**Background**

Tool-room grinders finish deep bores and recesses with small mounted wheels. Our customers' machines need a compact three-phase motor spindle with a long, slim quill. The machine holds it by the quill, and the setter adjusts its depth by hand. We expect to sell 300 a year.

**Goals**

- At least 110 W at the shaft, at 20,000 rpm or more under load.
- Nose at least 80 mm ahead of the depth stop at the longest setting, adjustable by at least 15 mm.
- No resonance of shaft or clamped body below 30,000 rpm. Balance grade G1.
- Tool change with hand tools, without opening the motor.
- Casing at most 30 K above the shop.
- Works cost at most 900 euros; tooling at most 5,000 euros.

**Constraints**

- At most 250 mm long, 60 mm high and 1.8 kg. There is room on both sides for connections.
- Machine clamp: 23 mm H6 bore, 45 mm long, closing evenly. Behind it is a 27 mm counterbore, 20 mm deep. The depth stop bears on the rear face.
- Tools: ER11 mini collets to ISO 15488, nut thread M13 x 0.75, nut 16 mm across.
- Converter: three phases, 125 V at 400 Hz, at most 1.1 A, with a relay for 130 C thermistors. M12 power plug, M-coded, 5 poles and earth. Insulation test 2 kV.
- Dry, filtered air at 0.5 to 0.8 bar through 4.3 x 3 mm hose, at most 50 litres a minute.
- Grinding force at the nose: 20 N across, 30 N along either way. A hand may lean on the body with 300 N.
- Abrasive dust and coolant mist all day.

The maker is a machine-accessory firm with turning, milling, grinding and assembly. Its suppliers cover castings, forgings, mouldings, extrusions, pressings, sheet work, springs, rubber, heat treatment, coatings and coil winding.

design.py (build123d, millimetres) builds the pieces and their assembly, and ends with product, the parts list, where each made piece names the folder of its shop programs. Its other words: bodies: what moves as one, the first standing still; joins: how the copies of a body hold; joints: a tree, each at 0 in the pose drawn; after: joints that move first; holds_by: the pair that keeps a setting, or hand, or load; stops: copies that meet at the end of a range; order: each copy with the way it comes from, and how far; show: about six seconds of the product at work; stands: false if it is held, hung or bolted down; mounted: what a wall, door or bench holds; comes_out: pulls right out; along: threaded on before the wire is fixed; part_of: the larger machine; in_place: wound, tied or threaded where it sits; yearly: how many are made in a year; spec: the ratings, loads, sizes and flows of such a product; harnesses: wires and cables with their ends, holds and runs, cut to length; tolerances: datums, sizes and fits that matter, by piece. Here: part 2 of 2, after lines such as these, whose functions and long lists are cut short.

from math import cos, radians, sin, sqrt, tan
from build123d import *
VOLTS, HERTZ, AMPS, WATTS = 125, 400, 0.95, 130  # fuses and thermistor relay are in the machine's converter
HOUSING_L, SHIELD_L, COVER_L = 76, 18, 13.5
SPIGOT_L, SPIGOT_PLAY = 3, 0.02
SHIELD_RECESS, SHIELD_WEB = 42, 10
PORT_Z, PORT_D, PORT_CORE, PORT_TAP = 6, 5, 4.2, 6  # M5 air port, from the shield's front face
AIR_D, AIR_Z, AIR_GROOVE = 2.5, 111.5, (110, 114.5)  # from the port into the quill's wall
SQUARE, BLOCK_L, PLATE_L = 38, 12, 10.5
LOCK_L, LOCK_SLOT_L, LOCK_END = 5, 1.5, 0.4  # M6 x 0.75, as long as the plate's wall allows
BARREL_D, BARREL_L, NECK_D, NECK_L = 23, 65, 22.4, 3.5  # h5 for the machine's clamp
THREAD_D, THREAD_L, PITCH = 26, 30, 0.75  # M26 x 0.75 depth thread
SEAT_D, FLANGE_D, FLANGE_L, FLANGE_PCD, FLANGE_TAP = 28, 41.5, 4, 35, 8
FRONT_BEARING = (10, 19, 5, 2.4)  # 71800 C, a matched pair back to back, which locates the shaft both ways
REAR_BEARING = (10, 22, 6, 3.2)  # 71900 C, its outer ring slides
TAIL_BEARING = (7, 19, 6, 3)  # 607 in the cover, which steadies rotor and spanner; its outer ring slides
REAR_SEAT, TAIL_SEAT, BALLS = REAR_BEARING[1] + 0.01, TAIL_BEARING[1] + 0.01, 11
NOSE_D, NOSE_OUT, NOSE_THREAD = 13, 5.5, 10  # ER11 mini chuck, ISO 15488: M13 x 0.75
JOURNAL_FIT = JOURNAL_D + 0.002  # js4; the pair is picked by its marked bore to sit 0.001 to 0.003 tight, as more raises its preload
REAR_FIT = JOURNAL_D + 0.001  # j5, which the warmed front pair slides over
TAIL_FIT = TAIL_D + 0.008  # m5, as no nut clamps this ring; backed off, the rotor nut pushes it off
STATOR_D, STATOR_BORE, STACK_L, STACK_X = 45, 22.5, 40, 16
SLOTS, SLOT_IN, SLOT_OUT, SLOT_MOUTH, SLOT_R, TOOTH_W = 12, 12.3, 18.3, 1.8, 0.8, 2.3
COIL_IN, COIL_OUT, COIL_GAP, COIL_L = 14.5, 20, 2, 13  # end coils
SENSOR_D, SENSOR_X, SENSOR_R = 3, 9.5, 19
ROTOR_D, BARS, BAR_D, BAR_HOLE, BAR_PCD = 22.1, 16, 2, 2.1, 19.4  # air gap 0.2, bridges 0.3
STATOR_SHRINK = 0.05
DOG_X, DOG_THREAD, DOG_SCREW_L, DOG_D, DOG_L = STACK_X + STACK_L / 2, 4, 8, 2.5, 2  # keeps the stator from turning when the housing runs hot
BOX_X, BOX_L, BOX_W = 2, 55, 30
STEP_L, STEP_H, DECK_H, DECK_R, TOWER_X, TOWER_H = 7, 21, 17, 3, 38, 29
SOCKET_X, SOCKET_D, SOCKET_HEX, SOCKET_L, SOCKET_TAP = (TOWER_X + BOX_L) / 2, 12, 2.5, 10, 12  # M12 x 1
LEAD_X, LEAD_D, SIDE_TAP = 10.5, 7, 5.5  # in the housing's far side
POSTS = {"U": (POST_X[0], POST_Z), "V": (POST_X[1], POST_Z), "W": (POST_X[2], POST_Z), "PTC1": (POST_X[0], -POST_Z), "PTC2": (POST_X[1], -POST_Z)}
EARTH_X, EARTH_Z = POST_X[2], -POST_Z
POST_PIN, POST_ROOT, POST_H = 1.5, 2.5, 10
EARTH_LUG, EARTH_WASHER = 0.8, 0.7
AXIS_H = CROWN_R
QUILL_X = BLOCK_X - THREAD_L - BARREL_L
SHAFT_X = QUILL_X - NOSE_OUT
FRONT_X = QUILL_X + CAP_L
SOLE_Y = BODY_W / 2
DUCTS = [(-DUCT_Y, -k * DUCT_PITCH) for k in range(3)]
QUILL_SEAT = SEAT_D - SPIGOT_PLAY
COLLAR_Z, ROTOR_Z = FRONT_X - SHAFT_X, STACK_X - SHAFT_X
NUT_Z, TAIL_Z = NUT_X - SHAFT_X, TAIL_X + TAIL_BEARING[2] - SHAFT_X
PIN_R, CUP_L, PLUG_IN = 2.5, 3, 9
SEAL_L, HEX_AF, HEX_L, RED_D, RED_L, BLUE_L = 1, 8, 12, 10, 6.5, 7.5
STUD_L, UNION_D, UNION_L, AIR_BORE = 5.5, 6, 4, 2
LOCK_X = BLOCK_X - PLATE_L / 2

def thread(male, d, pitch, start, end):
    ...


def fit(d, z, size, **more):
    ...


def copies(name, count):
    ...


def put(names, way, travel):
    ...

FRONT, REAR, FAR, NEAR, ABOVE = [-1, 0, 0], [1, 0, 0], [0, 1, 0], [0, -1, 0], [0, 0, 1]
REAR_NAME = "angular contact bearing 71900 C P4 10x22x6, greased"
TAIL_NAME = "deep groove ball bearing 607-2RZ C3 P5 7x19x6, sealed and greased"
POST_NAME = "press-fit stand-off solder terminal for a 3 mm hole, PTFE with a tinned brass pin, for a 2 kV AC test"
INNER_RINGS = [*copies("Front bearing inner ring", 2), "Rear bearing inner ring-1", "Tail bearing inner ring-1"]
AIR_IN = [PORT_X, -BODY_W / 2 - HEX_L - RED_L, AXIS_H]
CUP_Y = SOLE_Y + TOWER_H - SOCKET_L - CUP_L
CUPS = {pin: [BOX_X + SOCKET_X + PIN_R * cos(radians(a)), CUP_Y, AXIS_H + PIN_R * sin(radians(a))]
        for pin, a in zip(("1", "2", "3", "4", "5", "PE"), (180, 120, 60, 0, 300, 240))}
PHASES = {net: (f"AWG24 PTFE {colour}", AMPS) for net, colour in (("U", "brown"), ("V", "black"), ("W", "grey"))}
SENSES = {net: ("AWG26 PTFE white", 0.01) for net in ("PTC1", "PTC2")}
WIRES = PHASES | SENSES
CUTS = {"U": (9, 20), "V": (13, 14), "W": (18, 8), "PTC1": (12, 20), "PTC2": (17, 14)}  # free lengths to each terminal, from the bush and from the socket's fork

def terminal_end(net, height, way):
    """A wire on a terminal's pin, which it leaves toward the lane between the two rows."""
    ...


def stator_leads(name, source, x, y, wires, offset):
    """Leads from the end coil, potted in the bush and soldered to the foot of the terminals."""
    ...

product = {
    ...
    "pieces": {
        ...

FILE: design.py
        "Rear bearing inner ring": {"bought": REAR_NAME, "material": "bearing steel 100Cr6", "finish": "steel"},
        "Tail bearing outer ring": {"bought": TAIL_NAME, "material": "bearing steel 100Cr6", "finish": "steel"},
        "Tail bearing inner ring": {"bought": TAIL_NAME, "material": "bearing steel 100Cr6", "finish": "steel"},
        "Preload spring": {"bought": "wave spring with shim ends 21.5x18, 10 free, 35 N at 5", "material": "spring steel", "finish": "steel", "grams": 1},
        "Tail spring": {"bought": "wave spring with shim ends 18.5x15.5, 4 free, 20 N at 2", "material": "spring steel", "finish": "steel", "grams": 0.5},
        "Spigot seal": {"bought": "ORING 45x1", "material": "rubber NBR", "finish": "black rubber"},
        "Terminal insulator": {"bought": POST_NAME, "material": "PTFE", "finish": "white plastic"},
        "Terminal pin": {"bought": POST_NAME, "material": "brass", "finish": "nickel"},
        "Thermistor chain": {"bought": "PTC thermistor triplet DIN 44082, 130 C", "finish": "blue plastic", "grams": 1},
        "Lead bush": {"bought": "insulating collar bush for a 7 mm hole, 8 long", "material": "PA6", "finish": "white plastic"},
        "Socket": {"bought": "M12 power panel socket, male, M-coded 5+PE, 630 V 8 A, with O-ring", "material": "brass", "finish": "nickel",
                   "grams": 14, "threads": [thread(True, SOCKET_D, 1, SOCKET_HEX + PLUG_IN, -SOCKET_L)]},  # one thread each side of the hexagon
        "Air fitting": {"bought": "quick connector M5 for 4.3x3 air hose", "material": "brass", "finish": "brass",
                        "threads": [thread(True, PORT_D, 0.8, 0, -STUD_L), thread(True, UNION_D, PITCH, HEX_L + RED_L, HEX_L + RED_L + UNION_L)]},
        "Hose nut": {"bought": "union nut M6x0.75 for 4.3x3 air hose", "material": "acetal (POM)", "finish": "#2450c8 plastic",
                     "threads": [thread(False, UNION_D, PITCH, 0, UNION_L + 1)]},
        "Marking ring": {"bought": "marking ring 6x10, red", "material": "PA6", "finish": "#c8280f plastic"},
        "Fitting seal": {"bought": "sealing washer M5", "material": "PA6", "finish": "dark grey plastic"},
        "Stator screw": {"bought": "dog point set screw ISO 4028 M4x8", "material": "steel", "finish": "blackened steel",
                         "threads": [thread(True, DOG_THREAD, 0.7, 0, DOG_L - DOG_SCREW_L)]},
        "Tail cap": {"bought": "ribbed sealing plug for a 14 mm hole", "material": "rubber NBR", "finish": "black rubber"},
        "Drive rivet": {"bought": "round-head grooved pin ISO 8746 1.6x4", "material": "steel", "finish": "nickel"},
        "Flange screw": {"bought": "ISO4762 M3x20", "finish": "blackened steel"},
        "Shield screw": {"bought": "ISO4762 M3x25", "finish": "blackened steel"},
        "Cover screw": {"bought": "ISO4762 M3x20", "finish": "blackened steel"},
        "Box screw": {"bought": "ISO4762 M2.5x25", "finish": "brass"},
        "Lid screw": {"bought": "ISO4762 M2.5x12", "finish": "brass"},
        "Earth screw": {"bought": "ISO7045 M3x8", "finish": "zinc steel"},
        "Earth washer": {"bought": "serrated lock washer DIN 6798 A3.2", "material": "spring steel", "finish": "zinc steel"},  # drawn flat
    },
    # These fits set the front pair's preload, centre the rotor in its air gap, and keep the tail bearing in line
    "tolerances": {
        "Shaft": {"features": [fit(JOURNAL_FIT, COLLAR_Z + FRONT_BEARING[2], [-0.004, 0]), fit(REAR_FIT, NUT_Z - REAR_BEARING[2] / 2, "js5"),
                               fit(TAIL_FIT, TAIL_Z - TAIL_BEARING[2] / 2, "js5")]},
        "Quill": {"features": [fit(BARREL_D, BARREL_L / 2, "h5"), fit(QUILL_SEAT, AIR_GROOVE[0] - 1, "js5"), fit(QUILL_SEAT, AIR_GROOVE[1] + 0.5, "js5")]},
        "Front shield": {"features": [fit(SEAT_D, SHIELD_WEB / 2, "H6"), fit(STATOR_D - SPIGOT_PLAY, SHIELD_L + SPIGOT_L / 2, "js7")]},
        "Housing": {"features": [fit(STATOR_D, HOUSING_L / 2, "H7")]},
        "Stator core": {"features": [fit(STATOR_D + STATOR_SHRINK, STACK_L / 2, "js5")]},
        "Rear cover": {"features": [fit(STATOR_D - SPIGOT_PLAY, SPIGOT_L / 2, "js7"), fit(TAIL_SEAT, 0, "JS6", position=0.01)]},
    },
    "bodies": {
        "frame": ["Housing-1"],  # the thrust ring and the sprung outer rings slide some hundredths as the shaft warms
        "rotor": ["Shaft-1", "Spacer-1", "Locknut-1", "Rotor core-1", "Rotor nut-1", *copies("Rotor bar", BARS), *copies("End ring", 2), *INNER_RINGS],
        "plate": ["Depth plate-1"],
        "lock screw": ["Lock screw-1", "Lock pad-1"],
    },
    "joins": [
        ["Stator core-1", "Housing-1", "press"],  # shrunk in place
        *[[bar, ring, "braze"] for bar in copies("Rotor bar", BARS) for ring in copies("End ring", 2)],  # silver alloy
        ["Rotor core-1", "Shaft-1", "press"],  # a self-holding taper, which the rotor nut draws up cold
        *[[ring, "Shaft-1", "press"] for ring in INNER_RINGS],
        ["Lock pad-1", "Lock screw-1", "press"], ["Tail cap-1", "Rear cover-1", "press"],
        *[[post, "Housing-1", "press"] for post in copies("Terminal insulator", len(POSTS))],
        # Varnish
        *[[liner, other, "glue"] for liner in copies("Slot liner", SLOTS) for other in ("Stator core-1", "Winding-1")],
        *[[piece, "Winding-1", "glue"] for piece in copies("Slot wedge", SLOTS) + copies("Coil tape", 2)],
        ["Thermistor chain-1", "Winding-1", "glue"],  # laced in and varnished
        ["Test label-1", "Housing-1", "glue"], ["Lead bush-1", "Housing-1", "glue"],
        *[[rivet, "Housing-1", "press"] for rivet in copies("Drive rivet", 2)],
        # Thread locker of medium strength
        ["Locknut-1", "Shaft-1", "glue"], ["Rotor nut-1", "Shaft-1", "glue"], ["Nose cap-1", "Quill-1", "glue"], ["Stator screw-1", "Housing-1", "glue"],
        *[[screw, "Block-1", "glue"] for screw in copies("Flange screw", 4)],
        *[[screw, "Housing-1", "glue"] for name in ("Shield screw", "Cover screw", "Box screw") for screw in copies(name, 4)],
        *[[screw, "Connector box-1", "glue"] for screw in copies("Lid screw", 2)],
    ],
    "joints": [
        {"name": "spin", "type": "hinge", "on": "frame", "moves": "rotor", "at": [FRONT_X, 0, AXIS_H], "axis": FRONT},
        # The plate sets 19.5 mm of depth on its full thread, and then runs off it
        {"name": "depth", "type": "screw", "on": "frame", "moves": "plate", "at": [LOCK_X, 0, AXIS_H], "axis": FRONT, "pitch": PITCH,
         "range": [0, 360 * (THREAD_L / PITCH + 1)], "comes_out": True, "after": {"lock": 180}, "holds_by": ["Lock pad-1", "Quill-1"]},
        {"name": "lock", "type": "screw", "on": "plate", "moves": "lock screw", "at": [LOCK_X, 0, AXIS_H + SQUARE / 2], "axis": ABOVE,
         "pitch": PITCH, "range": [0, 360 * (LOCK_L + 1) / PITCH], "comes_out": True},
    ],
    "stops": [
        {"joint": "depth", "at": 0, "between": ["Depth plate-1", "Block-1"]},
        {"joint": "lock", "at": 0, "between": ["Lock pad-1", "Quill-1"]},
    ],
    "order": [
        {"group": "rotor", "steps": [
            {"put": ["Rotor core-1"]},
            put(copies("Rotor bar", BARS), REAR, 50),
            put("End ring-1", FRONT, 10),
            put("End ring-2", REAR, 10)]},
        {"group": "stator", "steps": [
            {"put": ["Stator core-1"]},
            put(copies("Slot liner", SLOTS), FRONT, 50),
            {"put": ["Winding-1"], "in_place": "wound"},
            put(copies("Slot wedge", SLOTS), FRONT, 60),
            {"put": ["Thermistor chain-1"], "in_place": "tied"},
            put("Coil tape-1", FRONT, 10),
            put("Coil tape-2", REAR, 10)]},
        {"group": "shaft", "steps": [
            {"put": ["Shaft-1"]},
            *[put([f"Front bearing inner ring-{n}", f"Front bearing outer ring-{n}"], REAR, 205) for n in (1, 2)],
            put("Spacer-1", REAR, 195)]},
        {"group": "spindle", "steps": [
            {"put": ["Quill-1"]},
            put("@shaft", FRONT, 220),
            put("Nose cap-1", FRONT, 25),
            put("Preload spring-1", REAR, 100),
            put("Thrust ring-1", REAR, 95),
            put(["Rear bearing inner ring-1", "Rear bearing outer ring-1"], REAR, 95),
            put("Locknut-1", REAR, 85),
            put("Front shield-1", FRONT, 140),
            put("Block-1", FRONT, 120),
            put(copies("Flange screw", 4), REAR, 30),
            put("Spigot seal-1", REAR, 95),
            put("@rotor", REAR, 80),
            put("Rotor nut-1", REAR, 35),
            # The whole is now trim-balanced to G1 in its own bearings, which are masked, by spots ground on locknut and rotor nut
            put(["Tail bearing inner ring-1", "Tail bearing outer ring-1"], REAR, 20)]},
        {"group": "cover", "steps": [{"put": ["Rear cover-1"]}, put("Spigot seal-2", FRONT, 10), put("Tail spring-1", FRONT, 15)]},
        # The socket's leads are soldered and sleeved on the bench, and turn with it as it is screwed in
        {"group": "box", "steps": [{"put": ["Socket-1"]}, put("Connector box-1", NEAR, 20), put("Box gasket-1", NEAR, 10)]},
        {"group": "lock", "steps": [{"put": ["Lock screw-1"]}, put("Lock pad-1", [0, 0, -1], 5)]},
        {"put": ["Housing-1"]},
        put("@stator", FRONT, 75),
        put("Stator screw-1", FAR, 12),
        put("Lead bush-1", FAR, 10),
        *[put([f"Terminal insulator-{n + 1}", f"Terminal pin-{n + 1}"], FAR, 10) for n in range(len(POSTS))],
        put("@spindle", FRONT, 95),
        put(copies("Shield screw", 4), FRONT, 30),
        put("@cover", REAR, 20),
        put(copies("Cover screw", 4), REAR, 25),
        put("Tail cap-1", REAR, 10),
        # The earth lead is long enough to lay the box aside; the other leads are soldered through the lid's window
        put("Earth washer-1", FAR, 10),
        put("Earth screw-1", FAR, 15),
        put("@box", FAR, 20),
        put(copies("Box screw", 4), FAR, 40),
        put("Lid gasket-1", FAR, 15),
        put("Box lid-1", FAR, 20),
        put(copies("Lid screw", 2), FAR, 20),
        put("Fitting seal-1", NEAR, 10),
        put("Air fitting-1", NEAR, 10),
        put("Marking ring-1", NEAR, 20),
        put("Hose nut-1", NEAR, 10),
        put("Depth plate-1", FRONT, 110),
        put("@lock", ABOVE, 10),
        put("Rating plate-1", NEAR, 10),
        put(copies("Drive rivet", 2), NEAR, 10),
        put("Test label-1", ABOVE, 10),
    ],
    "harnesses": [
        stator_leads("Phases", "Winding-1", LEAD_X + 1.3, COIL_OUT, PHASES, 1.3),
        stator_leads("Sensor", "Thermistor chain-1", SENSOR_X - 0.5, SENSOR_R + SENSOR_D / 2, SENSES, -1.5),
        {"name": "Inlet", "after": "Box screw-1",
         "ends": {"inlet": {"on": "Socket-1", "by": "solder", "at": [BOX_X + SOCKET_X, CUP_Y, AXIS_H], "out": NEAR, "pins": CUPS, "after": "Socket-1"},
                  "earth": {"on": "Earth screw-1", "by": "ring M3", "at": [EARTH_X, SOLE_Y + EARTH_WASHER, AXIS_H + EARTH_Z], "out": REAR, "row": FAR, "after": "Earth screw-1"},
                  **{net: terminal_end(net, POST_H - 0.7, 1) for net in POSTS}},
         "holds": {"fork": {"at": [BOX_X + TOWER_X - 4, SOLE_Y + 8, AXIS_H], "along": FRONT}},
         "runs": [{"via": ["inlet", 18, "fork"], "cover": "sleeve"}, *[["fork", CUTS[net][1], net] for net in POSTS],
                  ["inlet", 42, [BOX_X + SOCKET_X, SOLE_Y + 4, AXIS_H + 4], [BOX_X + SOCKET_X + 2, SOLE_Y + 2, AXIS_H - 3], "earth"]],
         "wires": [*[[net, f"inlet.{n + 1}", f"{net}.1", *WIRES[net]] for n, net in enumerate(POSTS)],
                   ["PE", "inlet.PE", "earth.1", "AWG22 PTFE green-yellow"]]},
    ],
    "show": [
        {"move": {"lock": 180}, "seconds": 0.5},
        {"move": {"depth": 1800}, "seconds": 2},
        {"move": {"lock": 0}, "seconds": 0.5},
        {"move": {"spin": 3600}, "seconds": 3, "steady": True},
    ],
    "spec": {
        "volts": VOLTS, "watts": WATTS, "size": [224, None, None], "grams": 1600,
        "mates": [["Shaft-1", "ER11M chuck"], ["Quill-1", f"M{THREAD_D}x{PITCH}"], ["Quill-1", f"barrel {BARREL_D} h5"], ["Socket-1", "M12 male"]],
        "work": [{"drive": "spin", "by": "motor", "out": "spin", "travel": 360, "newtons": 54, "rated": 56}],  # N mm at the nose, and in the air gap
        # Grinding across and both ways along, a hand on the overhung body, the air, the rated torque
        "loads": [{"on": "Shaft-1", "newtons": 20, "way": [0, 1, 0], "at": [SHAFT_X, 0, AXIS_H]},
                  *[{"on": "Shaft-1", "newtons": 30, "way": way, "at": [SHAFT_X, 0, AXIS_H]} for way in (REAR, FRONT)],
                  {"on": "Rear cover-1", "newtons": 300, "way": [0, 0, -1], "at": [HOUSING_L + COVER_L / 2, 0, 2 * AXIS_H]},
                  {"in": "Housing-1", "bar": 0.8},
                  {"joint": "spin", "newton_metres": 0.054}],
        "flows": [{"of": "air", "bar": 0.8, "in": AIR_IN, "out": [QUILL_X + 1, 0, AXIS_H + NOSE_D / 2 + 1]},
                  {"of": "air", "bar": 0.8, "in": AIR_IN, "out": [HOUSING_L + COVER_L - 1, DUCTS[2][0], AXIS_H + DUCTS[2][1]]}],
    },
}
